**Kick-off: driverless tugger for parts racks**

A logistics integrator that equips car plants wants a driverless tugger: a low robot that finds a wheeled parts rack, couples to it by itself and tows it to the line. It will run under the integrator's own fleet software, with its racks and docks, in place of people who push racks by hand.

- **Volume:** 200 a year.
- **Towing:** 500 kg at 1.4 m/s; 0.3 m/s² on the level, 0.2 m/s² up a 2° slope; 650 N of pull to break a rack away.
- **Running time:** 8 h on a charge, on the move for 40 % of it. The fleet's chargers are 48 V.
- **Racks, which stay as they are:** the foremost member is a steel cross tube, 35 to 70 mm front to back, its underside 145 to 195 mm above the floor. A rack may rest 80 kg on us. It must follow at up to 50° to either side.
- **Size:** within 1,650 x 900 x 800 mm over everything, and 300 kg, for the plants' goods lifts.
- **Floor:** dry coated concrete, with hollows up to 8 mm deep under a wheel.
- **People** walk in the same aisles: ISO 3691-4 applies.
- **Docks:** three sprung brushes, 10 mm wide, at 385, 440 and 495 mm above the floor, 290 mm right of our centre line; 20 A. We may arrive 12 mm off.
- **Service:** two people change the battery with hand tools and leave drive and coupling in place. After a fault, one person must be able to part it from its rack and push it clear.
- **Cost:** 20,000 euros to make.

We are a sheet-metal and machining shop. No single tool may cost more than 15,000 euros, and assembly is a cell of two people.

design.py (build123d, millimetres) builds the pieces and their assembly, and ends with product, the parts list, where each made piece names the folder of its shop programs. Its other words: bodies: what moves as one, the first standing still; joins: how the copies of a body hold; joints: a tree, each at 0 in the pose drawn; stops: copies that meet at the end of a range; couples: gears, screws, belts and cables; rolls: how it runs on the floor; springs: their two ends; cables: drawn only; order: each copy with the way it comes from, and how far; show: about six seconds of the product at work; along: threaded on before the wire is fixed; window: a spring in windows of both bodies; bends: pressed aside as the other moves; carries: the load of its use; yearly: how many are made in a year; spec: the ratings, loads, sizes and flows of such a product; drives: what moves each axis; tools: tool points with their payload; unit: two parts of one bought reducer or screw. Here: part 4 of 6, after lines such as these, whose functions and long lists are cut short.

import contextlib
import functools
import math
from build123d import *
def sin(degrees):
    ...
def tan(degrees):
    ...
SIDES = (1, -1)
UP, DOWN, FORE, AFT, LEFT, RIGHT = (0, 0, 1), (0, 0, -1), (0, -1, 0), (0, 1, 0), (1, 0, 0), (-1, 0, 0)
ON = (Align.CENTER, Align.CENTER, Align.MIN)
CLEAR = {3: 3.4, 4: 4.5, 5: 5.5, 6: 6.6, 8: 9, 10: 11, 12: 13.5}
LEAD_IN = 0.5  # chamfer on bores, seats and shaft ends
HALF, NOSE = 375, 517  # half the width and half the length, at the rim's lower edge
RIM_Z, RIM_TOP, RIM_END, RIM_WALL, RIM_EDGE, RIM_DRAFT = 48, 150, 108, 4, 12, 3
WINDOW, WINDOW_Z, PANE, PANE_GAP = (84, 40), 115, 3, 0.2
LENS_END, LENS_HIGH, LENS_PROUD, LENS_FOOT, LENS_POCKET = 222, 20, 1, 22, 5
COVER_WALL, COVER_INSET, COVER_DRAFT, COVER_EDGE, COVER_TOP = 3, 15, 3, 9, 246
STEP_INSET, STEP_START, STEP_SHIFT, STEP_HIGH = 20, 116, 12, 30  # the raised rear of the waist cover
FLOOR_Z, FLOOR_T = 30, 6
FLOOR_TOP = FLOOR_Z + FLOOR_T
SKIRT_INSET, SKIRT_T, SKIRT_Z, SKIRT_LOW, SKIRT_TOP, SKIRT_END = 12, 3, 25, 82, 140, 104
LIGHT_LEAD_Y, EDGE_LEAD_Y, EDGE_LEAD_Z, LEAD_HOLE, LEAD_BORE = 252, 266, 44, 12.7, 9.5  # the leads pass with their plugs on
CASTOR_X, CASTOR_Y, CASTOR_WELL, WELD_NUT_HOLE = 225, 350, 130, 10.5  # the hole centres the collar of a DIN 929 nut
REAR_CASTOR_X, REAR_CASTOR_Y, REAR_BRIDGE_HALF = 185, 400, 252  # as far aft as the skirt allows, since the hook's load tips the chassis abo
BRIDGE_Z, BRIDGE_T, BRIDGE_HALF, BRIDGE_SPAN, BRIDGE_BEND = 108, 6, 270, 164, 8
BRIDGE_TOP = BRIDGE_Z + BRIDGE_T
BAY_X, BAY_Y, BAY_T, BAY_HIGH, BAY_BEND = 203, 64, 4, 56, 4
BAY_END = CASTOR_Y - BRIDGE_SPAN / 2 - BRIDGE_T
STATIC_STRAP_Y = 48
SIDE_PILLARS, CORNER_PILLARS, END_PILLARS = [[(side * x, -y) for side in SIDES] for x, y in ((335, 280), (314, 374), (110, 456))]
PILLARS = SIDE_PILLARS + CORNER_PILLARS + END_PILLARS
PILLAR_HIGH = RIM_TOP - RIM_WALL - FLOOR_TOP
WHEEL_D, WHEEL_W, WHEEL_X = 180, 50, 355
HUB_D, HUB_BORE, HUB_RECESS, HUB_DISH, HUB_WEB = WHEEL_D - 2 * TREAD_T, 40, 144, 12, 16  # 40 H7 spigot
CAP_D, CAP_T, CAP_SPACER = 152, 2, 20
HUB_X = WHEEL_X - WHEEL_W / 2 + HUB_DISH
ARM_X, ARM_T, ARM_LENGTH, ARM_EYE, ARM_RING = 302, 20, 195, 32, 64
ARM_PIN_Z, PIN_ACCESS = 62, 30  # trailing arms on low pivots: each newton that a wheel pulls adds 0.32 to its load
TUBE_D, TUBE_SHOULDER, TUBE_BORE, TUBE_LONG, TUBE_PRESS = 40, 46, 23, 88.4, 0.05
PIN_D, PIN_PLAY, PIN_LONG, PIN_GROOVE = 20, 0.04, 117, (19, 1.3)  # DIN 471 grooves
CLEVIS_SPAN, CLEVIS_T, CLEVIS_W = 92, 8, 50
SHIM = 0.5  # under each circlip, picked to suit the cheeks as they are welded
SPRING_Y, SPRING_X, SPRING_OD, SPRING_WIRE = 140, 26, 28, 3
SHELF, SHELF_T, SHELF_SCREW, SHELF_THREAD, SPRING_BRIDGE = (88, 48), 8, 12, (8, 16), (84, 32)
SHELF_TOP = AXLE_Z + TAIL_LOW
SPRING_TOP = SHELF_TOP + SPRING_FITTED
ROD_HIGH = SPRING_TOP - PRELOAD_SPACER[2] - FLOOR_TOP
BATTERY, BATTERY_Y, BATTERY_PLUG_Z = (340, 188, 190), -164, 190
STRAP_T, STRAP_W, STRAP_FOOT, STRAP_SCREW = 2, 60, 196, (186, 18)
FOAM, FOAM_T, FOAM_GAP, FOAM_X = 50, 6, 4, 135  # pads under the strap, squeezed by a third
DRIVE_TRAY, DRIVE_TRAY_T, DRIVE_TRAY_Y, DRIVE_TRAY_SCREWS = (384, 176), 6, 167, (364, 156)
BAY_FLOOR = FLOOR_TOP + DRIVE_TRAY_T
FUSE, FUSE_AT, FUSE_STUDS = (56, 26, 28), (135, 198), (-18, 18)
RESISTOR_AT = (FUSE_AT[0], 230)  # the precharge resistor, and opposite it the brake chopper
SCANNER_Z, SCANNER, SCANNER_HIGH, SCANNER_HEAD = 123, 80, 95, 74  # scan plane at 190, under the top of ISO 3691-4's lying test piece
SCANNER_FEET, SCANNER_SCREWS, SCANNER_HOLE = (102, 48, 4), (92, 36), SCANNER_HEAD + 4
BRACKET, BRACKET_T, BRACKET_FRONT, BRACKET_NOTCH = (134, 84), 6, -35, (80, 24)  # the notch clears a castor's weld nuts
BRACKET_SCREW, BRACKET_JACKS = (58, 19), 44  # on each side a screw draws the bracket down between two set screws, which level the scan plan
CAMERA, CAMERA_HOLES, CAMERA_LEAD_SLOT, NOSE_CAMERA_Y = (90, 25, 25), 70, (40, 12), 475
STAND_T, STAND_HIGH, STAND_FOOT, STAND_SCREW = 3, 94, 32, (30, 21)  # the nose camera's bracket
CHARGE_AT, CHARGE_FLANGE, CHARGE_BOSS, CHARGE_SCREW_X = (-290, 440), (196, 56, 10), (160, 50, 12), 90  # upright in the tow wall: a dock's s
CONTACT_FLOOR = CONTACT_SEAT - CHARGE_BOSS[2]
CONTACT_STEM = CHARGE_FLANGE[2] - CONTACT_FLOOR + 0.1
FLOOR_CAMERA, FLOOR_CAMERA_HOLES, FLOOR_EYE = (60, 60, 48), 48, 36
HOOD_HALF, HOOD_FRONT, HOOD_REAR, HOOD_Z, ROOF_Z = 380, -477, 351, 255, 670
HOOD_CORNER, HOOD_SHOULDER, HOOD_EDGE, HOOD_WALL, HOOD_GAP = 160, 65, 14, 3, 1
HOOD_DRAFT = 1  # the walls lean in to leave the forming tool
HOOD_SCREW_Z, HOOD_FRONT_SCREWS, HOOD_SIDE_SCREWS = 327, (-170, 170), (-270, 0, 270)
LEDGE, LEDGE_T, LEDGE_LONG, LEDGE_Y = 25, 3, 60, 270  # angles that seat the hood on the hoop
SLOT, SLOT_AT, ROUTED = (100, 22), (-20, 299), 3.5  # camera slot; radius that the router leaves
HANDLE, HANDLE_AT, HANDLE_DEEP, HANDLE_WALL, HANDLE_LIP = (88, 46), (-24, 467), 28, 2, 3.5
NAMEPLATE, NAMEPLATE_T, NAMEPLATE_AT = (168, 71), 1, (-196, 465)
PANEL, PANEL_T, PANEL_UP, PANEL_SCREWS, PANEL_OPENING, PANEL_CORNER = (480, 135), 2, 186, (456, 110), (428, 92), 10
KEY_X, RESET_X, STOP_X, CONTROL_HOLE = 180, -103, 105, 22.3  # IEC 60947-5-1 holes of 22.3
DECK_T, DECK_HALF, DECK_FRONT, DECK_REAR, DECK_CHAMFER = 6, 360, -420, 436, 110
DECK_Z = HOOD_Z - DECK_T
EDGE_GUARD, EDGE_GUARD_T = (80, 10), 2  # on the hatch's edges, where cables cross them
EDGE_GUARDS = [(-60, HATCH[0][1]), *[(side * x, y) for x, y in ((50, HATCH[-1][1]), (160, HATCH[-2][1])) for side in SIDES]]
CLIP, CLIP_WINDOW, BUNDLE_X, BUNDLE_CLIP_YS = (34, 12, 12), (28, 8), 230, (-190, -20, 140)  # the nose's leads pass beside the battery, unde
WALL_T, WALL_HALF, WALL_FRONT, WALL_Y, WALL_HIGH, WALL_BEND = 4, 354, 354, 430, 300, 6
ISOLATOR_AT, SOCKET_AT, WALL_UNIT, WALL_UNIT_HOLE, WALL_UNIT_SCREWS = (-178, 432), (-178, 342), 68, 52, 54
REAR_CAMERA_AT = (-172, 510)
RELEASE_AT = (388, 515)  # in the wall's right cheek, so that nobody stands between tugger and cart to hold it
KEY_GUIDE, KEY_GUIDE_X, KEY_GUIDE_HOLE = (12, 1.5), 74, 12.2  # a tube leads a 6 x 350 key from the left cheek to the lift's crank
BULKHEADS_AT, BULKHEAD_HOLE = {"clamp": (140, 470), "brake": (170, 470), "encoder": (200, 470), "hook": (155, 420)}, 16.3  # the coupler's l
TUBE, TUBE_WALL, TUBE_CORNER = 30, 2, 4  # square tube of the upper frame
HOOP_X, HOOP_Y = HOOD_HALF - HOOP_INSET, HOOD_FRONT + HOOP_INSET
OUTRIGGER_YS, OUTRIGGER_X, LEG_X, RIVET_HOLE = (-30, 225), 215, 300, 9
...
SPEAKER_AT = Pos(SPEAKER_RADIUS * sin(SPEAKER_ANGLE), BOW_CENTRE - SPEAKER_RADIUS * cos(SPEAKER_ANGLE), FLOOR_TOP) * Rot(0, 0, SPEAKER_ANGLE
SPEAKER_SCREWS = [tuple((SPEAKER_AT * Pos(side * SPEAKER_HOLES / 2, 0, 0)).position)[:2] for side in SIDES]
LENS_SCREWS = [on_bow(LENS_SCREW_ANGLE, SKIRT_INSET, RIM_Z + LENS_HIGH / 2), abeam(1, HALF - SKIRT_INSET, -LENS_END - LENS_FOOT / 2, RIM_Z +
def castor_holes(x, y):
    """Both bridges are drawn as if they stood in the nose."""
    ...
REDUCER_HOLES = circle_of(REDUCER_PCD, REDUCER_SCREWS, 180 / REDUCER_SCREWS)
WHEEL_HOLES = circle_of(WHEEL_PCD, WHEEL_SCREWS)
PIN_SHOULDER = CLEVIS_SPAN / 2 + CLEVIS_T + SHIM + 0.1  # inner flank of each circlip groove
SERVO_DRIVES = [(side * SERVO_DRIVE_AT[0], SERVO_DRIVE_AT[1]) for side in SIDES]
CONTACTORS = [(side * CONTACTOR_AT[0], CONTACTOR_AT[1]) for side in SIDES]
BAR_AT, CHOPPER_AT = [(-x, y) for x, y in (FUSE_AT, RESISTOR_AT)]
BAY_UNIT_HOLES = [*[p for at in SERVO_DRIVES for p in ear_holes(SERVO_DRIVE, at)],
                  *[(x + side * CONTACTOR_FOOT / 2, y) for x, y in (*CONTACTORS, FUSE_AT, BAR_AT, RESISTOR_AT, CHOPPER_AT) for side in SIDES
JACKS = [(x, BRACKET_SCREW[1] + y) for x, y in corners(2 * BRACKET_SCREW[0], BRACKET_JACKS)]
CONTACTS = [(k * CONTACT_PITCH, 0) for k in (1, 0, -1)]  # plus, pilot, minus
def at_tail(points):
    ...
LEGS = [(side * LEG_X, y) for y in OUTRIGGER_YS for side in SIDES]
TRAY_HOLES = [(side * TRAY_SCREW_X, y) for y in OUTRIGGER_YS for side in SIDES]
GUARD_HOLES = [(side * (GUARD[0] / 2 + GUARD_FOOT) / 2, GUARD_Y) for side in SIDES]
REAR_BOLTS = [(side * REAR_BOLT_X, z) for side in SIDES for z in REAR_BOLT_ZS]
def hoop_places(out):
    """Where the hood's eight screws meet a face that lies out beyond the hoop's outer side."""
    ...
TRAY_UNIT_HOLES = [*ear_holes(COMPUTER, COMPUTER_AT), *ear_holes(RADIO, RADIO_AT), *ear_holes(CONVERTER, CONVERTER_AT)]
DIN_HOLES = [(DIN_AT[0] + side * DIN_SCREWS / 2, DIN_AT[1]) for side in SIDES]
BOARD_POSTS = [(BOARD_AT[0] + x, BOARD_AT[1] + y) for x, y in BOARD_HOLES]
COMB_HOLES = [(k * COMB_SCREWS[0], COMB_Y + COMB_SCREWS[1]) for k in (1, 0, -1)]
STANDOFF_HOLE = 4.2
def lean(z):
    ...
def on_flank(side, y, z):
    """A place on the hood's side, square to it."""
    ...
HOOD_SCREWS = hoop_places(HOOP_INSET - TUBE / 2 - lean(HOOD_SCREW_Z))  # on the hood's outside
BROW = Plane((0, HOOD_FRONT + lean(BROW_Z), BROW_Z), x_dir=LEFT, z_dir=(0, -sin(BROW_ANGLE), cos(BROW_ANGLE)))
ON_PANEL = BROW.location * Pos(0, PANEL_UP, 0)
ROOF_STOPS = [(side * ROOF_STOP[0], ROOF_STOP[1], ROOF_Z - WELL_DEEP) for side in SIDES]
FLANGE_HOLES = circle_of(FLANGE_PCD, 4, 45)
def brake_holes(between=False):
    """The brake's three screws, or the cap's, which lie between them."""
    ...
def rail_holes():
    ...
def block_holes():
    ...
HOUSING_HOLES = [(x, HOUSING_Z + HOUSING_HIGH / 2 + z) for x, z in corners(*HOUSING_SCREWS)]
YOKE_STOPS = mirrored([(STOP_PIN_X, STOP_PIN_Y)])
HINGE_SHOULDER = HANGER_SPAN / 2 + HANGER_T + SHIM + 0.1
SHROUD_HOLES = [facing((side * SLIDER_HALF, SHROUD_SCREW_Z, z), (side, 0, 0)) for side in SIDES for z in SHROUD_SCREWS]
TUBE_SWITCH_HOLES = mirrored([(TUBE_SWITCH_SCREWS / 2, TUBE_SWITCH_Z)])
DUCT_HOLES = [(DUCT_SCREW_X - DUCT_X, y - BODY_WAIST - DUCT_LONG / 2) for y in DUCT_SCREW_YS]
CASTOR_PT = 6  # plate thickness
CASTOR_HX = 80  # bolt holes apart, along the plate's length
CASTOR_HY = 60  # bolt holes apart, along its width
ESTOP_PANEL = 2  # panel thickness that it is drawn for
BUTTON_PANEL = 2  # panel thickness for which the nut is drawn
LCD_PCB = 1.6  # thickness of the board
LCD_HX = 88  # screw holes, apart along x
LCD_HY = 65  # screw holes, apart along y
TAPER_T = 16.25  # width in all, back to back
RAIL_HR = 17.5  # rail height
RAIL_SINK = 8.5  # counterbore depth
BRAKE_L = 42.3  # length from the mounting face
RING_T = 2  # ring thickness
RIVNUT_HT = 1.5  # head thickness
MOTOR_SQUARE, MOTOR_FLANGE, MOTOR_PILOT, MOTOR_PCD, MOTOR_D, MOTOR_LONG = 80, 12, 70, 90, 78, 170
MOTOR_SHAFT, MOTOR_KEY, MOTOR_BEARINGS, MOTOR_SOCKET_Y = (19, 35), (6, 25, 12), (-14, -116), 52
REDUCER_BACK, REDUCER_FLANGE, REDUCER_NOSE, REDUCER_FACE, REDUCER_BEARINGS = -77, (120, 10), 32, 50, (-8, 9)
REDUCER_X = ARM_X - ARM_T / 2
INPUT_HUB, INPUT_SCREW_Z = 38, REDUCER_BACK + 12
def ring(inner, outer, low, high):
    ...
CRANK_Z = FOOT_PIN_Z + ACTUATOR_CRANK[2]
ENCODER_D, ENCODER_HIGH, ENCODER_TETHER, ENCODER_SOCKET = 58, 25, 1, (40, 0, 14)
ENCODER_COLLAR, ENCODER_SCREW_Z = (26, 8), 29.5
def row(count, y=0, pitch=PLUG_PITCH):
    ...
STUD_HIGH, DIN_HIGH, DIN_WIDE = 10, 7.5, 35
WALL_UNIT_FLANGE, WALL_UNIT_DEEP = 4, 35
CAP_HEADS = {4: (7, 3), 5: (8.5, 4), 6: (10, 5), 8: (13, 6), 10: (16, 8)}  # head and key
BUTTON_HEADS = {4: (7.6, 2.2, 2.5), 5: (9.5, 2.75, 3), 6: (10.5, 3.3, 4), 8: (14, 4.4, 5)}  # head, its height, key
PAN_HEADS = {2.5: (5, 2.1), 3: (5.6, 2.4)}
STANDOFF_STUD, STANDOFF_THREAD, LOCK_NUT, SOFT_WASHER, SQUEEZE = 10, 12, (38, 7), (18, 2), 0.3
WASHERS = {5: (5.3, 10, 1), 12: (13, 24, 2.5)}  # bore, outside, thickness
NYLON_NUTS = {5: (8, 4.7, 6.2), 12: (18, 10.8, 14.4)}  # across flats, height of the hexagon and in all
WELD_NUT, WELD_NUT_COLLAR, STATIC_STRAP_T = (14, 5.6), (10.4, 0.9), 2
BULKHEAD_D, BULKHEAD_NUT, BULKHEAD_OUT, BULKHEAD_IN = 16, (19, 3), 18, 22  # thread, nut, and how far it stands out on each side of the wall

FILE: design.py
LUG, LUG_T, LUG_LONG, LUG_BARREL = (5.3, 10), 1, 15, (3.6, 5.6, 6)  # DIN 46234 5-6


def shank(d, length):
    tip = min(0.6, 0.12 * d)
    return [(0, -length), (d - 2 * tip, -length), (d, tip - length)]


def hexagon(across, z):
    with BuildSketch(Plane.XY.offset(z)) as section:
        RegularPolygon(across / 2, 6, major_radius=False)
    return section.sketch


def make_cap_screw(d, length):
    head, key = CAP_HEADS[d]
    with BuildPart() as screw:
        revolve(turned([*shank(d, length), (d, 0), (head, 0), (head, 0.9 * d), (0.9 * head, d), (0, d)]), Axis.Z)
        extrude(hexagon(key, d), amount=-0.55 * d, mode=Mode.SUBTRACT)
    return screw.part


def make_button_screw(d, length):
    head, high, key = BUTTON_HEADS[d]
    with BuildPart() as screw:
        with BuildSketch(Plane.XZ):
            with BuildLine():
                Polyline((0.25 * head, high), (0, high), *[(x / 2, z) for x, z in shank(d, length)], (d / 2, 0), (head / 2, 0), (head / 2, 0.15 * high))
                RadiusArc((0.25 * head, high), (head / 2, 0.15 * high), 0.55 * head)
            make_face()
        revolve(axis=Axis.Z)
        extrude(hexagon(key, high), amount=-0.6 * high, mode=Mode.SUBTRACT)
    return screw.part


def make_countersunk_screw(d, length):
    with BuildPart() as screw:
        revolve(turned([*shank(d, length), (d, -0.62 * d), (2.24 * d, 0), (0, 0)]), Axis.Z)
        extrude(hexagon(5, 0), amount=-0.45 * d, mode=Mode.SUBTRACT)
    return screw.part


def make_pan_screw(d, length):
    head, high = PAN_HEADS[d]
    with BuildPart() as screw:
        revolve(turned([*shank(d, length), (d, 0), (head, 0), (head, 0.6 * high), (0.6 * head, high), (0, high)]), Axis.Z)
        with Locations(Pos(0, 0, high), Pos(0, 0, high) * Rot(0, 0, 90)):
            Box(d, 0.6, high, mode=Mode.SUBTRACT)
    return screw.part


def make_set_screw(d, length):
    with BuildPart() as screw:
        revolve(turned([*shank(d, length), (d, 0), (0, 0)]), Axis.Z)
        extrude(hexagon(d / 2, 0), amount=-0.6 * d, mode=Mode.SUBTRACT)
    return screw.part


def make_weld_stud():
    """Its foot is reduced, which keeps the weld collar down to 13."""
    d, length = BALLAST_STUD
    with BuildPart() as stud:
        revolve(turned([(0, 0), (13, 0), (9.5, 4.5), (d, 6), (d, length - 1), (d - 2, length), (0, length)]), Axis.Z)
    return stud.part


def make_shoulder_screw(length):
    """ISO 7379, 10 mm with M8; z = 0 is the shoulder's end."""
    with BuildPart() as screw:
        revolve(turned([*shank(8, 13), (8, -2.8), (6.25, -2.8), (6.25, 0), (9.4, 0), (10, 0.3), (10, length), (16, length), (16, length + 6.4), (14.8, length + 7), (0, length + 7)]), Axis.Z)
        extrude(hexagon(5, length + 7), amount=-4.2, mode=Mode.SUBTRACT)
    return screw.part


def plain_nut(d, across, high):
    with BuildPart() as nut:
        extrude(hexagon(across, 0), amount=high)
        Hole(d / 2)
    return nut.part


def make_weld_nut():
    with BuildPart() as nut:
        add(plain_nut(8, *WELD_NUT))
        add(ring(8, WELD_NUT_COLLAR[0], -WELD_NUT_COLLAR[1], 0))
    return nut.part


def make_bulkhead_nut():
    return plain_nut(BULKHEAD_D, *BULKHEAD_NUT)


def make_nylon_nut(d):
    across, high, top = NYLON_NUTS[d]
    with BuildPart() as nut:
        add(plain_nut(d, across, high))
        add(ring(d, 0.9 * across, high, top))
    return nut.part


def make_washer(d):
    bore, outside, thick = WASHERS[d]
    return ring(bore, outside, 0, thick)


def make_shim_ring():
    return ring(PIN_D + 0.1, 28, 0, SHIM)


def make_soft_washer():
    return ring(6.2, SOFT_WASHER[0], 0, SOFT_WASHER[1])


def make_bulkhead_socket():
    """A keyed M12 connector at each end."""
    with BuildPart() as socket:
        revolve(turned([(0, -BULKHEAD_IN), (12, -BULKHEAD_IN), (12, -10), (BULKHEAD_D, -10), (BULKHEAD_D, 0), (PLUG_D, 0), (PLUG_D, BULKHEAD_OUT), (0, BULKHEAD_OUT)]), Axis.Z)
        extrude(hexagon(BULKHEAD_NUT[0], 0), amount=4)
    return socket.part


def make_ring_lug():
    """Its barrel points along -y."""
    bore, outside, long = LUG_BARREL
    with BuildPart() as lug:
        with BuildSketch():
            Circle(LUG[1] / 2)
            Rectangle(bore, LUG_LONG - long + 1, align=(Align.CENTER, Align.MAX))
            Circle(LUG[0] / 2, mode=Mode.SUBTRACT)
        extrude(amount=LUG_T)
        with Locations(facing((0, long - LUG_LONG, outside / 2 + 0.2), FORE)):
            add(ring(bore, outside, 0, long))
    return lug.part


def make_cable_clip():
    """z = 0 is its sticky face, and the cables run along y."""
    with BuildPart() as clip:
        with BuildSketch(Plane.XZ):
            with Locations((0, CLIP[2] / 2)):
                RectangleRounded(CLIP[0], CLIP[2], 1)
                RectangleRounded(*CLIP_WINDOW, 2, mode=Mode.SUBTRACT)
                Rectangle(2, CLIP[2], align=(Align.CENTER, Align.MIN), mode=Mode.SUBTRACT)
        extrude(amount=CLIP[1] / 2, both=True)
    return clip.part


def make_edge_guard():
    """Goes on along -z over the plate's edge, which lies at z = 0."""
    long, deep = EDGE_GUARD
    with BuildPart() as guard:
        with BuildSketch(Plane.YZ):
            with Locations((0, (EDGE_GUARD_T - deep) / 2)):
                RectangleRounded(DECK_T + 2 * EDGE_GUARD_T, deep + EDGE_GUARD_T, 1.5)
            Rectangle(DECK_T, 2 * deep, align=(Align.CENTER, Align.MAX), mode=Mode.SUBTRACT)
        extrude(amount=long / 2, both=True)
    return guard.part


def make_lead_bush():
    with BuildPart() as bush:
        add(ring(LEAD_BORE, LEAD_HOLE, -SKIRT_T, 0))
        add(ring(LEAD_BORE, 15, 0, 1.2))
    return bush.part


def make_pad(thick):
    with BuildPart() as pad:
        Box(FOAM, FOAM, thick, align=ON)
    return pad.part


def make_sleeve(bore, outside, high):
    return ring(bore, outside, 0, high)


def make_rod_wiper():
    outside, case, high = WIPER
    with BuildPart() as wiper:
        revolve(turned([(outside, 0), (outside, case), (GUIDE_D + 5, case), (GUIDE_D + 1, high), (GUIDE_D - GUIDE_PLAY, high), (GUIDE_D + 3, case - 1), (GUIDE_D + 3, 0)]), Axis.Z)
    return wiper.part


def make_static_strap():
    """Trails on the floor, and leads off the charge that the plastic wheels build up. z = 0 is the floor plate's underside."""
    t = STATIC_STRAP_T
    with BuildPart() as strap:
        with BuildSketch(Plane.YZ):
            add(folded([(-10, -t / 2), (15, -t / 2), (60, t / 2 - FLOOR_Z)], t, 10))
        extrude(amount=10, both=True)
        Hole(CLEAR[6] / 2)
    return strap.part


def make_dowel(d, long):
    with BuildPart() as pin:
        Cylinder(d / 2, long, align=ON)
        chamfer(pin.edges().filter_by(GeomType.CIRCLE), min(1, d / 10))
    return pin.part


def make_clinch_standoff(d, length):
    return ring(d, STANDOFF_HOLE, 0, length)


def make_standoff(length):
    with BuildPart() as standoff:
        extrude(hexagon(10, 0), amount=length)
        revolve(turned([*shank(6, STANDOFF_STUD), (6, -1.5), (4.7, -1.5), (4.7, 0), (0, 0)]), Axis.Z)
        with Locations((0, 0, length)):
            Hole(3, STANDOFF_THREAD + 1)
    return standoff.part


def make_pillar():
    with BuildPart() as pillar:
        extrude(hexagon(10, 0), amount=PILLAR_HIGH)
        with Locations(facing((0, 0, PILLAR_HIGH), UP), facing((0, 0, 0), DOWN)):
            Hole(3, STANDOFF_THREAD + 1)
    return pillar.part


def make_buffer(d, high, stud, long):
    with BuildPart() as buffer:
        Cylinder(d / 2, high, align=ON)
        fillet(buffer.edges().group_by(Axis.Z)[-1], 1)
        revolve(turned([*shank(stud, long), (stud, 0), (0, 0)]), Axis.Z)
    return buffer.part


def make_lock_nut():
    with BuildPart() as nut:
        revolve(turned([(JOURNAL_D, 0), (32, 0), (LOCK_NUT[0], 1.7), LOCK_NUT, (JOURNAL_D, LOCK_NUT[1])]), Axis.Z)
        with PolarLocations(LOCK_NUT[0] / 2, 4):
            Box(4, 5, 2 * LOCK_NUT[1], mode=Mode.SUBTRACT)
    return nut.part


def make_key():
    with BuildPart() as key:
        with BuildSketch():
            SlotOverall(KEY[1], KEY[0])
        extrude(amount=KEY[0])
    return key.part


# ---------------------------------------------------------------- places of the units
HERE, FLIP = Location(), Rot(180, 0, 0)
ENDS = [HERE, Rot(0, 0, 180)]
HANDS = {1: "left", -1: "right"}
CASTOR_NAMES = ["rear left", "front left", "rear right", "front right"]


def spot(place, point=(0, 0, 0)):
    return tuple(round(v, 3) for v in (place * Pos(point)).position)


def on_level(points, z, way=UP):
    return [facing((x, y, z), way) for x, y in points]


def on_face(place, points, z=0, turn=HERE):
    return [place * Pos(x, y, z) * turn for x, y in points]


MOTORS = {side: abeam(side, REDUCER_X + REDUCER_BACK) for side in SIDES}
DRIVE_PLACES = {side: Pos(*at, BAY_FLOOR) * end for side, at, end in zip(SIDES, SERVO_DRIVES, ENDS)}
CONTACTOR_PLACES = {side: Pos(*at, BAY_FLOOR) * end for side, at, end in zip(SIDES, CONTACTORS, ENDS)}
FUSE_PLACE, BAR_PLACE, RESISTOR_PLACE, CHOPPER_PLACE = on_face(HERE, [FUSE_AT, BAR_AT, RESISTOR_AT, CHOPPER_AT], BAY_FLOOR)
SCANNERS = dict(zip(("front", "right", "left"), on_face(HERE, FRONT_SCANNERS, SCANNER_Z) + on_face(ENDS[1], REAR_SCANNERS, SCANNER_Z)))
NOSE_CAMERA, CAMERA_SCREWS = facing((0, -NOSE_CAMERA_Y, WINDOW_Z), FORE, LEFT), row(2, 0, CAMERA_HOLES)
CHARGER = facing((CHARGE_AT[0], WALL_Y - WALL_T, CHARGE_AT[1]), FORE, UP)
LUGS = on_face(CHARGER, CONTACTS, CONTACT_FLOOR + CONTACT_STEM)
HOOD_CAMERA = facing((SLOT_AT[0], HOOP_Y + TUBE / 2, SLOT_AT[1]), FORE, LEFT)
REAR_CAMERA, ISOLATOR, CHARGE_SOCKET = [astern(x, WALL_Y, z) for x, z in (REAR_CAMERA_AT, ISOLATOR_AT, SOCKET_AT)]
RELEASE = abeam(-1, WALL_HALF, *RELEASE_AT)
LOAD_PIN = facing((0, LIFT_Y - FORK_GAP / 2 - FORK_NEAR, FOOT_PIN_Z), FORE, LEFT)
BULKHEADS = {name: astern(x, WALL_Y, z) for name, (x, z) in BULKHEADS_AT.items()}
LIFT_ACTUATOR, CLAMP_ACTUATOR = Pos(0, LIFT_Y, FOOT_PIN_Z), facing((0, BODY_PIN_Y, ARM_AXIS_Z), AFT, UP)
PIVOT = Pos(0, PIVOT_Y, 0)
CENTRING = PIVOT * Pos(0, 0, YOKE_TOP + FLANGE_T)
YOKE_CLIP = astern(HANGER_SPAN / 2, PIVOT_Y + YOKE_TAIL, YOKE_Z + YOKE_T / 2)
BRAKE, ENCODER = PIVOT * Pos(0, 0, BRAKE_Z) * Rot(0, 0, 120), PIVOT * Pos(0, 0, BRAKE_Z + BRAKE_L)
COMPUTER_PLACE, RADIO_PLACE, CONVERTER_PLACE, DIN_PLACE = on_face(HERE, [COMPUTER_AT, RADIO_AT, CONVERTER_AT, DIN_AT], TRAY_TOP)
SAFETY_PLACE, TERMINALS_PLACE = on_face(HERE, [(SAFETY_X, DIN_AT[1]), (TERMINALS_X, DIN_AT[1])], TRAY_TOP + DIN_HIGH)
BOARD_PLACE = Pos(*BOARD_AT, TRAY_Z + BOARD_RISE)
PANEL_FACE = ON_PANEL * Pos(0, 0, PANEL_T)
MODE_KEY, RESET, PANEL_STOP, POWER_KEY = on_face(PANEL_FACE, [(x, 0) for x in (-KEY_X, RESET_X, STOP_X, KEY_X)])
STOPS = [PANEL_STOP, *[Pos(at) for at in ROOF_STOPS]]
DISPLAY = PANEL_FACE * Pos(0, 0, -8)  # on clinch standoffs M2.5 x 8

# ---------------------------------------------------------------- where every copy stands, in the order of assembly
# Every screw in a metal thread, the shoulder screws and set screws too, is set with medium thread locker.
PLACES, BODIES, JOINS, ORDER = {}, {"frame": []}, [], []


def stand(name, places, body="frame"):
    """Adds copies of a piece to a body, and gives their names."""
    known = PLACES.setdefault(name, [])
    copies = [f"{name}-{len(known) + k + 1}" for k in range(len(places))]
    known += places
    BODIES.setdefault(body, []).extend(copies)
    return copies


def step(copies, way, travel):
    """travel: a length along the way, or several moves from the place outward."""
    ORDER.append({"put": copies, **({"path": travel} if isinstance(travel, list) else {"from": [round(v, 5) for v in way], "travel": travel})})


def fit(name, places, travel=150, way=None, body="frame", join=None):
    """Puts copies in, each down its own z axis unless a way is given. join: how, and to which copies."""
    copies, steps = stand(name, places, body), {}
    for copy, place in zip(copies, places):
        steps.setdefault(tuple(round(v, 5) for v in way or place.z_axis.direction), []).append(copy)
    for direction, together in steps.items():
        step(together, direction, travel)
    if join:
        how, *others = join
        JOINS.extend([copy, others[k * len(others) // len(copies)], how] for k, copy in enumerate(copies))
    return copies


def fit_unit(place, parts, travel=150, way=None, body="frame"):
    """Puts in the parts of one bought unit: each is a name, or a name with its own shift and body."""
    parts = [(part, HERE, body) if isinstance(part, str) else part for part in parts]
    copies = [stand(name, [place * shift], on)[0] for name, shift, on in parts]
    step(copies, way or place.z_axis.direction, travel)
    return copies


def screws(size, places, body="frame"):
    return fit(size, places, int(size.split("x")[-1]) + 15, body=body)


def cover_screws(size, places):
    """Screws on rubber washers, which spare a plastic cover."""
    fit("Soft washer", [place * Pos(0, 0, -SQUEEZE) for place in places], 20)
    screws(size, [place * Pos(0, 0, SOFT_WASHER[1] - SQUEEZE) for place in places])


def fit_pin(name, place, shoulder, body="frame"):
    """A pin with a shim and a circlip at each end."""
    fit(name, [place], body=body)
    fit("Shim ring", [place * turn * Pos(0, 0, shoulder - SHIM - 0.1) for turn in (HERE, FLIP)], 15, body=body)
    fit("Shaft circlip", [place * turn * Pos(0, 0, shoulder + 0.05) for turn in (HERE, FLIP)], 15, body=body)


def fit_switch(place, front, nut, contacts, thicker=0):
    back = -place.z_axis.direction
    fit_unit(place, front, 40)
    fit(nut, [place * Pos(0, 0, -thicker)], 25, back)
    fit(contacts, [place], 25, back)


@contextlib.contextmanager
def aside(name, way, travel):
    """What is put in within this block is built on a bench, and then goes in as one."""
    first = len(ORDER)
    yield
    ORDER[first:] = [{"group": name, "steps": ORDER[first:]}]
    step([f"@{name}"], way, travel)


def build_chassis():
    """Projection-welded nuts, MAG fillet welds in a jig, powder coat; then lights, bumpers, posts and castors."""
    floor = fit("Floor plate", [Pos(0, 0, FLOOR_Z)])[0]
    bridges = []
    for end, name, at in zip(ENDS, ("Castor bridge", "Rear castor bridge"), ((CASTOR_X, CASTOR_Y), (REAR_CASTOR_X, REAR_CASTOR_Y))):
        with aside(name.lower(), UP, 150):
            bridges += fit(name, [end * Pos(0, 0, FLOOR_TOP)], join=("weld", floor))
            fit("Weld nut", on_face(end, castor_holes(*at), BRIDGE_TOP), 20, join=("weld", bridges[-1]))
    walls = fit("Bay wall", [end * Pos(0, -BAY_Y, FLOOR_TOP) for end in ENDS], join=("weld", floor))
    JOINS.extend([wall, bridge, "weld"] for wall, bridge in zip(walls, bridges))
    cheeks = [side * ARM_X + dx for side in SIDES for dx in (CLEVIS_SPAN / 2, -CLEVIS_SPAN / 2 - CLEVIS_T)]
    fit("Clevis cheek", [abeam(1, x, -ARM_LENGTH, ARM_PIN_Z) for x in cheeks], way=UP, join=("weld", floor))
    skirts = fit("Skirt", ENDS, join=("weld", floor))
    JOINS.append([bridges[1], skirts[1], "weld"])
    middle = Pos(0, 0, RIM_Z + LENS_HIGH / 2)
    for end, skirt in zip(ENDS, skirts):
        for light in (end * middle, end * middle * Rot(0, 180, 0)):
            outward = (Vector(spot(light, (1, -1, 0))) - light.position).normalized()
            fit("Light strip", [light], 60, outward, join=("glue", skirt))
            fit("Light lens", [light], 60, outward)
            for screw in [light * middle.inverse() * at * Pos(0, 0, -SKIRT_T) * FLIP for at in LENS_SCREWS]:
                fit("Cap screw M4x10", [screw], [[round(14 * v, 4) for v in screw.z_axis.direction], [0, 0, 120]])
        fit("Safety edge", [end], 60, DOWN, join=("glue", skirt))
        leads = [(side, LIGHT_LEAD_Y, middle.position.Z) for side in SIDES] + [(1, EDGE_LEAD_Y, EDGE_LEAD_Z)]
        fit("Lead bush", [end * abeam(side, HALF - SKIRT_INSET - SKIRT_T, -y, z) * FLIP for side, y, z in leads], 10, join=("press", skirt))
    fit("Pillar", on_level(both_ends(PILLARS), FLOOR_TOP))
    screws("Button screw M6x16", on_level(both_ends(PILLARS), FLOOR_Z, DOWN))
    fit("Static strap", [Pos(0, STATIC_STRAP_Y, FLOOR_Z)], 40, DOWN)
    screws("Cap screw M6x8", on_level([(0, STATIC_STRAP_Y)], FLOOR_Z - STATIC_STRAP_T, DOWN))
    fit("Waist post", on_level(POSTS, BRIDGE_TOP), 200)
    fit("Cap screw M10x20", on_level(POSTS, BRIDGE_Z, DOWN), 120)
    fit("Spring rod", on_level(SPRING_RODS, FLOOR_TOP), 200)
    screws("Button screw M8x20", on_level(SPRING_RODS, FLOOR_Z, DOWN))
    for corner, castor in zip(CASTOR_NAMES, on_face(HERE, CASTORS, BRIDGE_Z, Rot(0, 0, -90))):
        fit_unit(castor, ["Castor plate", ("Castor fork", HERE, f"{corner} fork"), ("Castor wheel", HERE, f"{corner} castor")], way=DOWN)
        for side in SIDES:
            fit("Button screw M8x20", on_face(castor, row(2, side * CASTOR_HY / 2, CASTOR_HX), -CASTOR_PT, FLIP), [[0, 0, -22], [side * 5, 0, 0], [0, 0, -100]])
    fit("Floor camera", [Pos(0, 0, FLOOR_TOP)])
    fit("Speaker", [SPEAKER_AT])
    screws("Button screw M4x12", on_level([*corners(FLOOR_CAMERA_HOLES, FLOOR_CAMERA_HOLES), *SPEAKER_SCREWS], FLOOR_Z, DOWN))


def build_drive(side, hand):
    arm, rotor, wheel, inward = f"{hand} arm", f"{hand} rotor", f"{hand} wheel", (-side, 0, 0)
    reducer, pin, tail = abeam(side, REDUCER_X), abeam(side, ARM_X, -ARM_LENGTH, ARM_PIN_Z), Pos(side * ARM_X, SPRING_Y, 0)
    with aside(f"{hand} drive", UP, 300):
        plate = fit("Swing arm", [abeam(1, side * ARM_X - ARM_T / 2)], body=arm)[0]
        tube = fit("Arm tube", [pin], 100, inward, arm, ("press", plate))[0]
        fit("Bush", [pin * turn * Pos(0, 0, TUBE_LONG / 2) for turn in (HERE, FLIP)], 30, body=arm, join=("press", tube))
        fit("Spring shelf", [tail * Pos(0, 0, SHELF_TOP - SHELF_T)], 60, DOWN, arm)
        screws("Cap screw M8x20", on_face(tail, [(0, -SHELF_SCREW), (0, SHELF_SCREW)], SHELF_TOP - SHELF_T, FLIP), arm)
        fit_unit(reducer, ["Reducer housing", ("Reducer input", HERE, rotor), ("Reducer output", HERE, wheel), "Reducer seal",
                           *[("Reducer bearing", Pos(0, 0, z), arm) for z in REDUCER_BEARINGS]], way=inward, body=arm)
        screws("Cap screw M6x25", on_face(reducer, REDUCER_HOLES, -REDUCER_FLANGE[1], FLIP), arm)
        fit_unit(MOTORS[side], ["Motor housing", ("Motor rotor", HERE, rotor), "Motor stator", "Motor brake", "Motor encoder",
                                *[("Motor bearing", Pos(0, 0, z), arm) for z in MOTOR_BEARINGS]], 80, inward, arm)
        screws("Cap screw M6x25", on_face(MOTORS[side], circle_of(MOTOR_PCD, 4, 45), -MOTOR_FLANGE, FLIP), arm)
        fit("Set screw M6x8", [reducer * facing((MOTOR_SHAFT[0] / 2 + 8, 0, INPUT_SCREW_Z), LEFT)], 250, body=rotor)
    fit_pin("Arm pin", pin, PIN_SHOULDER)
    rods = row(2, 0, 2 * SPRING_X)
    fit("Spring", on_face(tail, rods, SHELF_TOP))
    fit("Preload spacer", on_face(tail, rods, FLOOR_TOP + ROD_HIGH), 30)
    with aside(f"{hand} spring bridge", UP, 100):
        fit("Spring bridge", [tail * Pos(0, 0, SPRING_TOP)])
        fit("Buffer", [tail * Pos(0, 0, SPRING_TOP) * FLIP], 30)
    screws("Cap screw M8x25", on_face(tail, rods, SPRING_TOP + SHELF_T))


def build_wheel(side, hand):
    wheel, hub = f"{hand} wheel", abeam(side, HUB_X)
    with aside(f"{hand} tyre", (side, 0, 0), 100):
        fit("Tread", [abeam(side, WHEEL_X)], body=wheel, join=("overmould", *fit("Wheel hub", [hub], body=wheel)))
    screws("Cap screw M8x30", on_face(hub, WHEEL_HOLES, HUB_WEB), wheel)
    fit("Standoff 20", [hub * Pos(0, 0, HUB_WEB)], 50, body=wheel)
    fit("Wheel cap", [hub * Pos(0, 0, HUB_WEB + CAP_SPACER)], 30, body=wheel)
    screws("Button screw M6x10", [hub * Pos(0, 0, HUB_WEB + CAP_SPACER + CAP_T)], wheel)


def build_power():
    fit("Drive tray", [Pos(0, DRIVE_TRAY_Y, FLOOR_TOP)], 250)
    screws("Cap screw M6x12", on_level(DRIVE_TRAY_HOLES, BAY_FLOOR))
    for name, places in (("Servo drive", DRIVE_PLACES.values()), ("Contactor", CONTACTOR_PLACES.values()), ("Fuse", [FUSE_PLACE]), ("Minus bar", [BAR_PLACE]),
                         ("Precharge resistor", [RESISTOR_PLACE]), ("Brake chopper", [CHOPPER_PLACE])):
        fit(name, list(places), 250)
    screws("Cap screw M4x8", on_level(BAY_UNIT_HOLES, BAY_FLOOR + EAR_T))
    for y, way, wall in ((-BAY_END, AFT, "Castor bridge-1"), (-BAY_Y - BAY_T / 2, FORE, "Bay wall-1")):
        fit("Slide pad", [facing((side * FOAM_X, y, FLOOR_TOP + BAY_HIGH / 2 + 2), way, LEFT) for side in SIDES], 20, join=("glue", wall))


def build_battery():
    """Goes in last, and is changed, by its handles through the deck's hatch: only the hood and the strap come off for it."""
    place = Pos(0, BATTERY_Y, FLOOR_TOP)
    fit("Battery", [place], 550)
    with aside("battery strap", UP, 550):
        strap = fit("Battery strap", [place])[0]
        fit("Foam pad", on_face(place, row(2, 0, 2 * FOAM_X), BATTERY[2] + FOAM_GAP, FLIP), 20, join=("glue", strap))
    screws("Cap screw M6x8", on_level(STRAP_HOLES, FLOOR_TOP + STRAP_T))


def build_sensors():
    with aside("nose camera", UP, 200):
        fit("Camera bracket", [Pos(0, -NOSE_CAMERA_Y, FLOOR_TOP)])
        fit("Camera", [NOSE_CAMERA], 50)
        screws("Cap screw M4x8", on_face(NOSE_CAMERA, CAMERA_SCREWS, -STAND_T, FLIP))
    screws("Cap screw M6x8", on_level(STAND_HOLES, FLOOR_TOP + STAND_T))
    for name, scanner in SCANNERS.items():
        with aside(f"{name} scanner bracket", UP, 200):
            fit("Scanner bracket", [scanner * Pos(0, 0, -BRACKET_T)])
            screws("Set screw M6x12", on_face(scanner, JACKS, BRIDGE_TOP + 12 - SCANNER_Z))
        screws("Cap screw M6x16", on_face(scanner, mirrored([BRACKET_SCREW])))
        fit("Scanner", [scanner])
        screws("Cap screw M4x10", on_face(scanner, corners(*SCANNER_SCREWS), SCANNER_FEET[2]))


def build_charger():
    with aside("charging block", FORE, 100):
        fit("Charging block", [CHARGER])
        fit("Charging contact", on_face(CHARGER, CONTACTS, CONTACT_FLOOR, FLIP), 30)
        fit("Ring lug", LUGS, 20)
        fit("Washer M5", [lug * Pos(0, 0, LUG_T) for lug in LUGS], 20)
        screws("Cap screw M5x10", [lug * Pos(0, 0, LUG_T + WASHERS[5][2]) for lug in LUGS])
    seats = on_face(CHARGER, row(2, 0, 2 * CHARGE_SCREW_X), CHARGE_FLANGE[2])
    fit("Washer M5", seats, 20)
    screws("Cap screw M5x16", [seat * Pos(0, 0, WASHERS[5][2]) for seat in seats])


def build_covers():
    """They go on and come off with the towing module in its place."""
    on_step = at_tail(CORNER_PILLARS + END_PILLARS)
    rims = [fit("Rim", [end], [[0, 0, 25], list(spot(end, (0, -450, 0)))])[0] for end in ENDS]
    fit("Nose window", [end * facing((0, RIM_WALL + (WINDOW_Z - RIM_Z) * tan(RIM_DRAFT) - NOSE, WINDOW_Z), FORE, LEFT) for end in ENDS], 20, join=("glue", *rims))
    cover_screws("Button screw M6x16", on_level(at_tail(SIDE_PILLARS), RIM_TOP))
    fit("Standoff 30", on_level(on_step, RIM_TOP), 60)
    for side, hand in HANDS.items():
        fit(f"{hand.capitalize()} waist cover", [HERE], 400, (side, 0, 0))
    fit("Nose cover", [Pos(0, 0, RIM_TOP)], [[0, 0, 75], [0, -200, 0]])
    fit("Tail cover", [HERE], [[0, 0, 40], [0, 30, 0], [-650, 0, 0]])
    cover_screws("Button screw M6x16", on_level(PILLARS, RIM_TOP + COVER_WALL))
    cover_screws("Button screw M6x16", on_level(on_step, RIM_TOP + STEP_HIGH + COVER_WALL))

def build_upper_frame():
    """Drawn-arc studs, MAG fillet welds in a jig and powder coat, before the rivet nuts are set."""
    with aside("upper frame", UP, 100):
        deck = fit("Deck", [Pos(0, 0, DECK_Z)])[0]
        fit("Weld stud", on_level(mirrored([BALLAST_STUD_AT]), HOOD_Z), 30, join=("weld", deck))
        wall = fit("Tow wall", [Pos(0, WALL_Y, HOOD_Z)], join=("weld", deck))[0]
        ribs = fit("Rib", [abeam(1, side * RIB_X - RIB_T / 2, 0, HOOD_Z) for side in SIDES], [[0, -90, 0], [0, 0, 320]], join=("weld", deck))
        legs = fit("Leg", on_face(HERE, LEGS, HOOD_Z), join=("weld", deck))
        tubes = fit("Outrigger", [Pos(0, y, HOOD_SCREW_Z) * end * Pos(OUTRIGGER_X, 0, 0) for y in OUTRIGGER_YS for end in ENDS])
        hoop = fit("Hoop", [Pos(0, 0, HOOD_SCREW_Z)], 300)[0]
        guide = fit("Key guide", [abeam(1, KEY_GUIDE_X, LIFT_Y, CRANK_Z)], 300, join=("weld", ribs[0]))
        JOINS.extend([other, wall, "weld"] for other in ribs + guide)
        JOINS.extend([tube, other, "weld"] for tube, leg, rib in zip(tubes, legs, 2 * ribs) for other in (leg, rib, hoop))
        fit("Camera plate", [astern(*spot(HOOD_CAMERA))], 50, join=("weld", hoop))
        fit("Rivet nut", hoop_places(0), 25, join=("crimp", hoop))
        fit("Rivet nut", on_level(TRAY_HOLES, HOOD_SCREW_Z + TUBE / 2), 25, join=("crimp", *tubes))
        fit("Foam washer", hoop_places(0), 20, join=("glue", hoop))
        fit("Edge guard", [facing((x, y, DECK_Z + DECK_T / 2), AFT if y < 0 else FORE, LEFT) for x, y in EDGE_GUARDS], 15, join=("clamp", deck))
        fit("Cable clip", on_face(HERE, mirrored([(BUNDLE_X, y) for y in BUNDLE_CLIP_YS]), DECK_Z, FLIP), 20, join=("glue", deck))
        fit("Foot fork", [Pos(0, LIFT_Y, HOOD_Z) * Rot(0, 0, 90)], 50)
        screws("Button screw M8x20", on_level(row(2, LIFT_Y, 2 * FORK_SCREW), DECK_Z, DOWN))
    screws("Cap screw M10x20", on_level(POSTS, HOOD_Z))
    fit("Bulkhead socket", list(BULKHEADS.values()), 30)
    fit("Bulkhead nut", [place * Pos(0, 0, -WALL_T) * FLIP for place in BULKHEADS.values()], [[0, -130, 0], [0, 0, 350]])
    build_charger()
    fit_switch(RELEASE, ["Release barrel", "Release button"], "Release nut", "Release contacts", WALL_T - BUTTON_PANEL)
    fit("Camera", [HOOD_CAMERA, REAR_CAMERA], 50)
    screws("Cap screw M4x8", on_face(HOOD_CAMERA, CAMERA_SCREWS, -CAMERA_PLATE_T, FLIP))
    screws("Cap screw M4x10", on_face(REAR_CAMERA, CAMERA_SCREWS, -WALL_T, FLIP))
    for name, place in (("Isolator", ISOLATOR), ("Charge socket", CHARGE_SOCKET)):
        fit(name, [place], 60)
        screws("Cap screw M5x10", on_face(place, corners(WALL_UNIT_SCREWS, WALL_UNIT_SCREWS), WALL_UNIT_FLANGE))
    fit_unit(LIFT_ACTUATOR, ["Lift actuator case", ("Lift actuator rod", HERE, "carriage")], [[0, 0, 30], [0, -100, 0], [0, 0, 300]])
    fit("Load pin", [LOAD_PIN], 60)
    screws("Cap screw M4x10", [LOAD_PIN * Pos(-KEEPER_AT, 0, LOAD_PIN_FLAG)])


def build_counterweight():
    for layer in range(BALLAST_COUNT):
        fit("Ballast plate", [Pos(0, 0, HOOD_Z + layer * BALLAST_T)])
    studs = on_level(mirrored([BALLAST_STUD_AT]), HOOD_Z + BALLAST_COUNT * BALLAST_T)
    fit("Washer M12", studs, 40)
    fit("Nylon nut M12", [stud * Pos(0, 0, WASHERS[12][2]) for stud in studs], 40)


def build_lift():
    fit("Rear plate", [astern(0, WALL_Y, REAR_PLATE_Z)])
    fit("Rail", [facing((side * RAIL_X, RAIL_Y, RAIL_Z), AFT, UP) for side in SIDES], 50)
    screws("Cap screw M5x16", [astern(x, RAIL_Y + RAIL_HR - RAIL_SINK, z) for x, z in rail_holes()])
    for z in BLOCK_ZS:
        fit("Rail block", [facing((side * RAIL_X, RAIL_Y, z), AFT, UP) for side in SIDES], 350, UP, "carriage")
    with aside("carriage", AFT, 150):
        fit("Carriage plate", [astern(0, CARRIAGE_Y, CARRIAGE_Z)], body="carriage")
        fit("Lift fork", [facing((0, CARRIAGE_Y, LIFT_PIN_Z), FORE, LEFT)], 50, body="carriage")
        screws("Cap screw M8x30", [astern(side * FORK_SCREW, HOUSING_Y, LIFT_PIN_Z) for side in SIDES], "carriage")
        fit("Pivot housing", [PIVOT * Pos(0, 0, HOUSING_Z)], 50, AFT, "carriage")
        screws("Cap screw M10x30", [facing((x, CARRIAGE_Y, z), FORE) for x, z in HOUSING_HOLES], "carriage")
    screws("Cap screw M5x20", [astern(x, HOUSING_Y, z) for x, z in block_holes()], "carriage")


def build_tow_arm():
    """Yoke and hanger are MAG welded and powder coated first."""
    arm = "tow arm"
    yoke = fit("Yoke", [PIVOT * Pos(0, 0, YOKE_Z)], body=arm)[0]
    cheeks = fit("Hanger cheek", [abeam(1, x, HINGE_Y, HINGE_Z) for x in (HANGER_SPAN / 2, -HANGER_SPAN / 2 - HANGER_T)], 50, DOWN, arm, ("weld", yoke))
    web = fit("Hanger web", [astern(0, HANGER_Y - HANGER_T, PITCH_BUFFER_Z)], 50, FORE, arm)[0]
    JOINS.extend([web, cheek, "weld"] for cheek in cheeks)
    pins = fit("Stop pin", on_face(PIVOT, YOKE_STOPS, YOKE_Z), 40, body=arm, join=("press", yoke))
    fit("Stop sleeve", on_face(PIVOT, YOKE_STOPS, YOKE_TOP), 60, body=arm, join=("press", *pins))
    fit("Dowel", on_face(PIVOT, [(0, YOKE_DOWEL_Y)], YOKE_TOP - YOKE_DOWEL_DEEP), 30, body=arm, join=("press", yoke))
    fit("Pivot shaft", [PIVOT * Pos(0, 0, YOKE_TOP)], 30, body=arm)
    screws("Cap screw M8x25", on_face(PIVOT, FLANGE_HOLES, YOKE_Z, FLIP), arm)
    fit("Centring spring", [CENTRING], 220, body=arm)
    fit("Pitch buffer", [astern(0, HANGER_Y, PITCH_BUFFER_Z)], 100, body=arm)
    fit("Cable clip", [YOKE_CLIP], 20, body=arm, join=("glue", yoke))


def build_pivot():
    """Only the cups are pressed. The lower cone lies in behind the seal, the shaft slides up through it, and the upper cone slides on."""
    housing, lower, upper = "Pivot housing-1", PIVOT * Pos(0, 0, LOWER_CONE_Z + TAPER_T) * FLIP, PIVOT * Pos(0, 0, UPPER_CONE_Z - TAPER_T)
    fit("Bore circlip", [cup * Pos(0, 0, -RING_T) for cup in (lower, upper)], 50, body="carriage")
    fit("Bearing cup", [lower, upper], 60, body="carriage", join=("press", housing))
    fit("Dowel", on_face(PIVOT, [(0, HOUSING_DOWEL_Y)], HOUSING_Z + HOUSING_DOWEL_DEEP, FLIP), 30, body="carriage", join=("press", housing))
    fit("Bearing cone", [lower], 60, body="tow arm")
    fit("Lip seal", [PIVOT * Pos(0, 0, HOUSING_Z + LEAD_IN)], 30, DOWN, "carriage", ("press", housing))
    with aside("tow arm", DOWN, 200):
        build_tow_arm()
    fit("Bearing cone", [upper], 150, body="tow arm")
    fit("Lock nut", [PIVOT * Pos(0, 0, UPPER_CONE_Z)], body="tow arm")
    fit("Pivot cap", [PIVOT * Pos(0, 0, HOUSING_Z + HOUSING_HIGH)], body="carriage")
    screws("Cap screw M5x25", on_face(PIVOT, brake_holes(between=True), BRAKE_Z - CAP_COUNTERBORE[1]), "carriage")
    fit("Key", [facing((0, PIVOT_Y + BRAKE_SHAFT_D / 2 - KEY[2], KEY_Z), AFT, UP)], 20, body="tow arm")
    fit_unit(BRAKE, ["Brake body", "Brake plate", "Brake leads", ("Brake rotor", Rot(0, 0, -120), "tow arm")], body="carriage")
    fit_unit(ENCODER, ["Encoder body", ("Encoder hub", HERE, "tow arm")], 60, body="carriage")
    screws("Cap screw M4x55", on_face(ENCODER, brake_holes(), ENCODER_TETHER), "carriage")
    screws("Set screw M4x6", [ENCODER * astern(0, ENCODER_COLLAR[0] / 2 - 0.01, ENCODER_SCREW_Z)], "tow arm")


def build_clamp():
    guides, clamp, pad = row(2, 0, 2 * GUIDE_X), "clamp body", Pos(0, PAD_Z, -PAD_GROOVE[1])
    slider, jaw = [astern(0, y, ARM_AXIS_Z) for y in (SLIDER_Y, JAW_Y + JAW_T)]
    hook = facing((0, HOOK_Y, ARM_AXIS_Z), FORE, LEFT)
    with aside("clamp body", AFT, 100):
        block = fit("Clamp body", [Pos(0, 0, BODY_Z)], body=clamp)[0]
        fit("Bush", [abeam(side, BODY_NOSE_HALF, HINGE_Y, HINGE_Z) for side in SIDES], 30, body=clamp, join=("press", block))
        fit("Guide rod", on_face(astern(0, GUIDE_Y, ARM_AXIS_Z), guides), 60, body=clamp)
        screws("Cap screw M10x35", on_face(astern(0, BODY_WAIST, ARM_AXIS_Z), guides, 0, FLIP), clamp)
    fit_pin("Hinge pin", abeam(1, 0, HINGE_Y, HINGE_Z), HINGE_SHOULDER, "tow arm")
    fit_unit(CLAMP_ACTUATOR, ["Clamp actuator case", ("Clamp actuator rod", HERE, "jaw")], 150, body=clamp)
    fit("Shoulder screw 10x50", [facing((-FORK_GAP / 2, BODY_PIN_Y, ARM_AXIS_Z), LEFT)], 80, body=clamp)
    with aside("jaw", AFT, 200):
        bushes = on_face(slider, guides, 0, FLIP) + on_face(slider, guides, SLIDER_LONG)
        fit("Bush", bushes, 30, body="jaw", join=("press", *fit("Slider", [slider], body="jaw")))
        plate = fit("Jaw", [jaw], 30, body="jaw")[0]
        screws("Countersunk screw M8x30", on_face(jaw, row(2, 0, 2 * JAW_SCREW_X)), "jaw")
        fit("Rod wiper", on_face(jaw, guides, -WIPER[2]), 20, body="jaw", join=("press", plate))
        fit("Jaw pad", [jaw * pad], 20, body="jaw", join=("glue", plate))
    fit("Shoulder screw 10x30", [Pos(0, CLAMP_PIN_Y, ARM_AXIS_Z - FORK_GAP / 2)], 80, body="jaw")
    fit("Clamp guard", [slider], 100, UP, "jaw")
    screws("Button screw M4x8", [slider * at * Pos(0, 0, SHROUD_T) for at in SHROUD_HOLES], "jaw")
    with aside("hook", AFT, 30):
        plate = fit("Hook", [hook], body=clamp)[0]
        fit("Jaw pad", [hook * pad], 20, body=clamp, join=("glue", plate))
        fit("Hook bumper", [astern(0, HOOK_Y + JAW_T, ARM_AXIS_Z)], 30, body=clamp, join=("glue", plate))
        fit("Tube switch", [hook * Pos(0, TUBE_SWITCH_Z, 0)], 30, body=clamp)
        screws("Cap screw M4x30", on_face(hook, TUBE_SWITCH_HOLES, TUBE_SWITCH[2]), clamp)
    fit("Cap screw M10x25", on_face(hook, guides, -JAW_T, FLIP), 80, body=clamp)
    duct = Pos(DUCT_X, BODY_WAIST + DUCT_LONG / 2, BODY_Z)
    fit("Lead duct", [duct], 30, DOWN, clamp)
    screws("Button screw M4x16", on_face(duct, DUCT_HOLES, -DUCT[1], FLIP), clamp)


def build_coupler():
    with aside("coupler", AFT, 200):
        build_lift()
        build_pivot()
        build_clamp()
    fit("Cap screw M10x16", [facing((x, WALL_Y - WALL_T, z), FORE) for x, z in REAR_BOLTS], [[0, -130, 0], [0, 0, 350]])
    fit("Shoulder screw 10x30", [facing((FORK_GAP / 2, LIFT_Y, LIFT_PIN_Z), RIGHT)], 60, body="carriage")
    fit("Fork guard", [Pos(0, GUARD_Y, HOOD_Z + WALL_HIGH)], 80)
    screws("Button screw M5x8", on_level(GUARD_HOLES, HOOD_Z + WALL_HIGH + GUARD_T))


def build_controls():
    with aside("controls", UP, 300):
        tray = fit("Control tray", [Pos(0, TRAY_Y, TRAY_Z)])[0]
        fit("Clinch standoff M3x10", on_level(BOARD_POSTS, TRAY_Z), 20, DOWN, join=("press", tray))
        rail = fit("DIN rail", [DIN_PLACE])[0]
        screws("Button screw M4x8", on_level(DIN_HOLES, TRAY_TOP + 1))
        for name, place in (("Safety controller", SAFETY_PLACE), ("Terminals", TERMINALS_PLACE)):
            fit(name, [place], join=("snap", rail))
        for name, place in (("Computer", COMPUTER_PLACE), ("Radio", RADIO_PLACE), ("Converter", CONVERTER_PLACE), ("Interface board", BOARD_PLACE)):
            fit(name, [place])
        screws("Cap screw M4x8", on_level(TRAY_UNIT_HOLES, TRAY_TOP + EAR_T))
        screws("Pan screw M3x8", on_face(BOARD_PLACE, BOARD_HOLES, BOARD_T))
        fit("Cable comb", [Pos(0, COMB_Y, TRAY_TOP)], 30)
        screws("Cap screw M4x8", on_level(COMB_HOLES, TRAY_TOP + COMB_T))
    screws("Cap screw M6x20", on_level(TRAY_HOLES, TRAY_TOP))


def build_hood():
    stop_button = ["Stop collar", "Stop head"], "Stop nut", "Stop contacts"
    with aside("hood", UP, 450):
        hood = fit("Hood", [HERE])[0]
        fit("Hood window", [facing((SLOT_AT[0], HOOD_FRONT + lean(SLOT_AT[1]) + PANE, SLOT_AT[1]), FORE, LEFT)], 20, join=("glue", hood))
        fit("Handle", [on_flank(side, *HANDLE_AT) for side in SIDES], 50, join=("glue", hood))
        fit("Nameplate", [on_flank(1, *NAMEPLATE_AT)], 20, join=("glue", hood))
        seat = HOOD_SCREW_Z + TUBE / 2 + (HOOD_WALL + LEDGE) * sin(HOOD_DRAFT)
        ledges = [on_flank(side, y, seat) * Pos(0, 0, -HOOD_WALL) * Rot(-90, 0, 0) for side in SIDES for y in (-LEDGE_Y, LEDGE_Y)]
        fit("Hood ledge", ledges, 150, DOWN, join=("glue", hood))
        for stop in STOPS[1:]:
            fit_switch(stop, *stop_button, HOOD_WALL - ESTOP_PANEL)
        with aside("panel", BROW.z_dir, 100):
            panel = fit("Control panel", [ON_PANEL])[0]
            fit("Clinch standoff M2.5x8", on_face(PANEL_FACE, corners(LCD_HX, LCD_HY), 0, FLIP), 20, BROW.z_dir, join=("press", panel))
            fit_unit(DISPLAY, ["Display board", "Display bezel", "Display screen", "Display chips"], 30, -BROW.z_dir)
            screws("Pan screw M2.5x6", on_face(DISPLAY, corners(LCD_HX, LCD_HY), -LCD_PCB, FLIP))
            for key in (MODE_KEY, POWER_KEY):
                fit_switch(key, ["Key switch bezel", "Key switch lock"], "Key switch nut", "Key switch contacts")
            fit_switch(RESET, ["Reset barrel", "Reset button"], "Reset nut", "Reset contacts")
            fit_switch(PANEL_STOP, *stop_button)
        screws("Button screw M5x16", on_face(PANEL_FACE, corners(*PANEL_SCREWS)))
        fit("Washer M5", on_face(ON_PANEL, corners(*PANEL_SCREWS), -HOOD_WALL, FLIP), 25)
        fit("Nylon nut M5", on_face(ON_PANEL, corners(*PANEL_SCREWS), -HOOD_WALL - WASHERS[5][2], FLIP), 25)
    fit("Hood spacer", hoop_places(RIVNUT_HT), 20)
    cover_screws("Button screw M6x25", HOOD_SCREWS)


build_chassis()
build_drive(1, HANDS[1])
build_drive(-1, HANDS[-1])
build_power()
build_sensors()
build_upper_frame()
build_covers()
build_wheel(1, HANDS[1])
build_wheel(-1, HANDS[-1])
build_counterweight()
build_coupler()
build_controls()
build_battery()
build_hood()


def placed(name, piece):
    return [place * piece for place in PLACES[name]]


# ---------------------------------------------------------------- harness
CABLE_BEND = 3.5  # diameters
RED, BLACK, ORANGE, GREEN, YELLOW, GREY, VIOLET = [f"{colour} rubber" for colour in ("red", "black", "orange", "green", "yellow", "grey", "purple")]


def run(d, bends, body="frame"):
    """Points and directions along straight runs that meet in round bends."""
    points = [Vector(p) for p in bends]
    ways = [(b - a).normalized() for a, b in zip(points, points[1:])]
    through = [(points[0], ways[0])]
    for point, a, b in zip(points[1:], ways, ways[1:]):
        reach = CABLE_BEND * d * tan(a.get_angle(b) / 2)
        through += [(point - a * reach, a), (point + b * reach, b)]
    return [[body, [round(v, 2) for v in p], [round(v, 4) for v in w]] for p, w in [*through, (points[-1], ways[-1])]]


def cable(d, colour, *bends, then=()):
    """then: for each free loop, the body and the bends that follow it."""
    return {"d": d, "finish": colour, "through": run(d, bends) + [point for body, *more in then for point in run(d, more, body)]}


def level(z, *points):
    """Bends at one height, each over a point."""
    return [(p[0], p[1], z) for p in points]


def over(start, z, end, *between):
    return [start, *level(z, start, *between, end), end]


def riser(name, low, high, end):
    """Up through the hatch and the cable's place in the comb, and over to a socket."""
    at = (RISER_X[name], COMB_Y)
    return [*level(low, at), *level(high, at, end), end]


def plugs(place, names):
    return {name: spot(place, point) for name, point in names.items()}


def from_switch(place, point):
    """Out of the back of a contact block."""
    return [spot(place, point), spot(place, (point[0], point[1], point[2] - 22))]
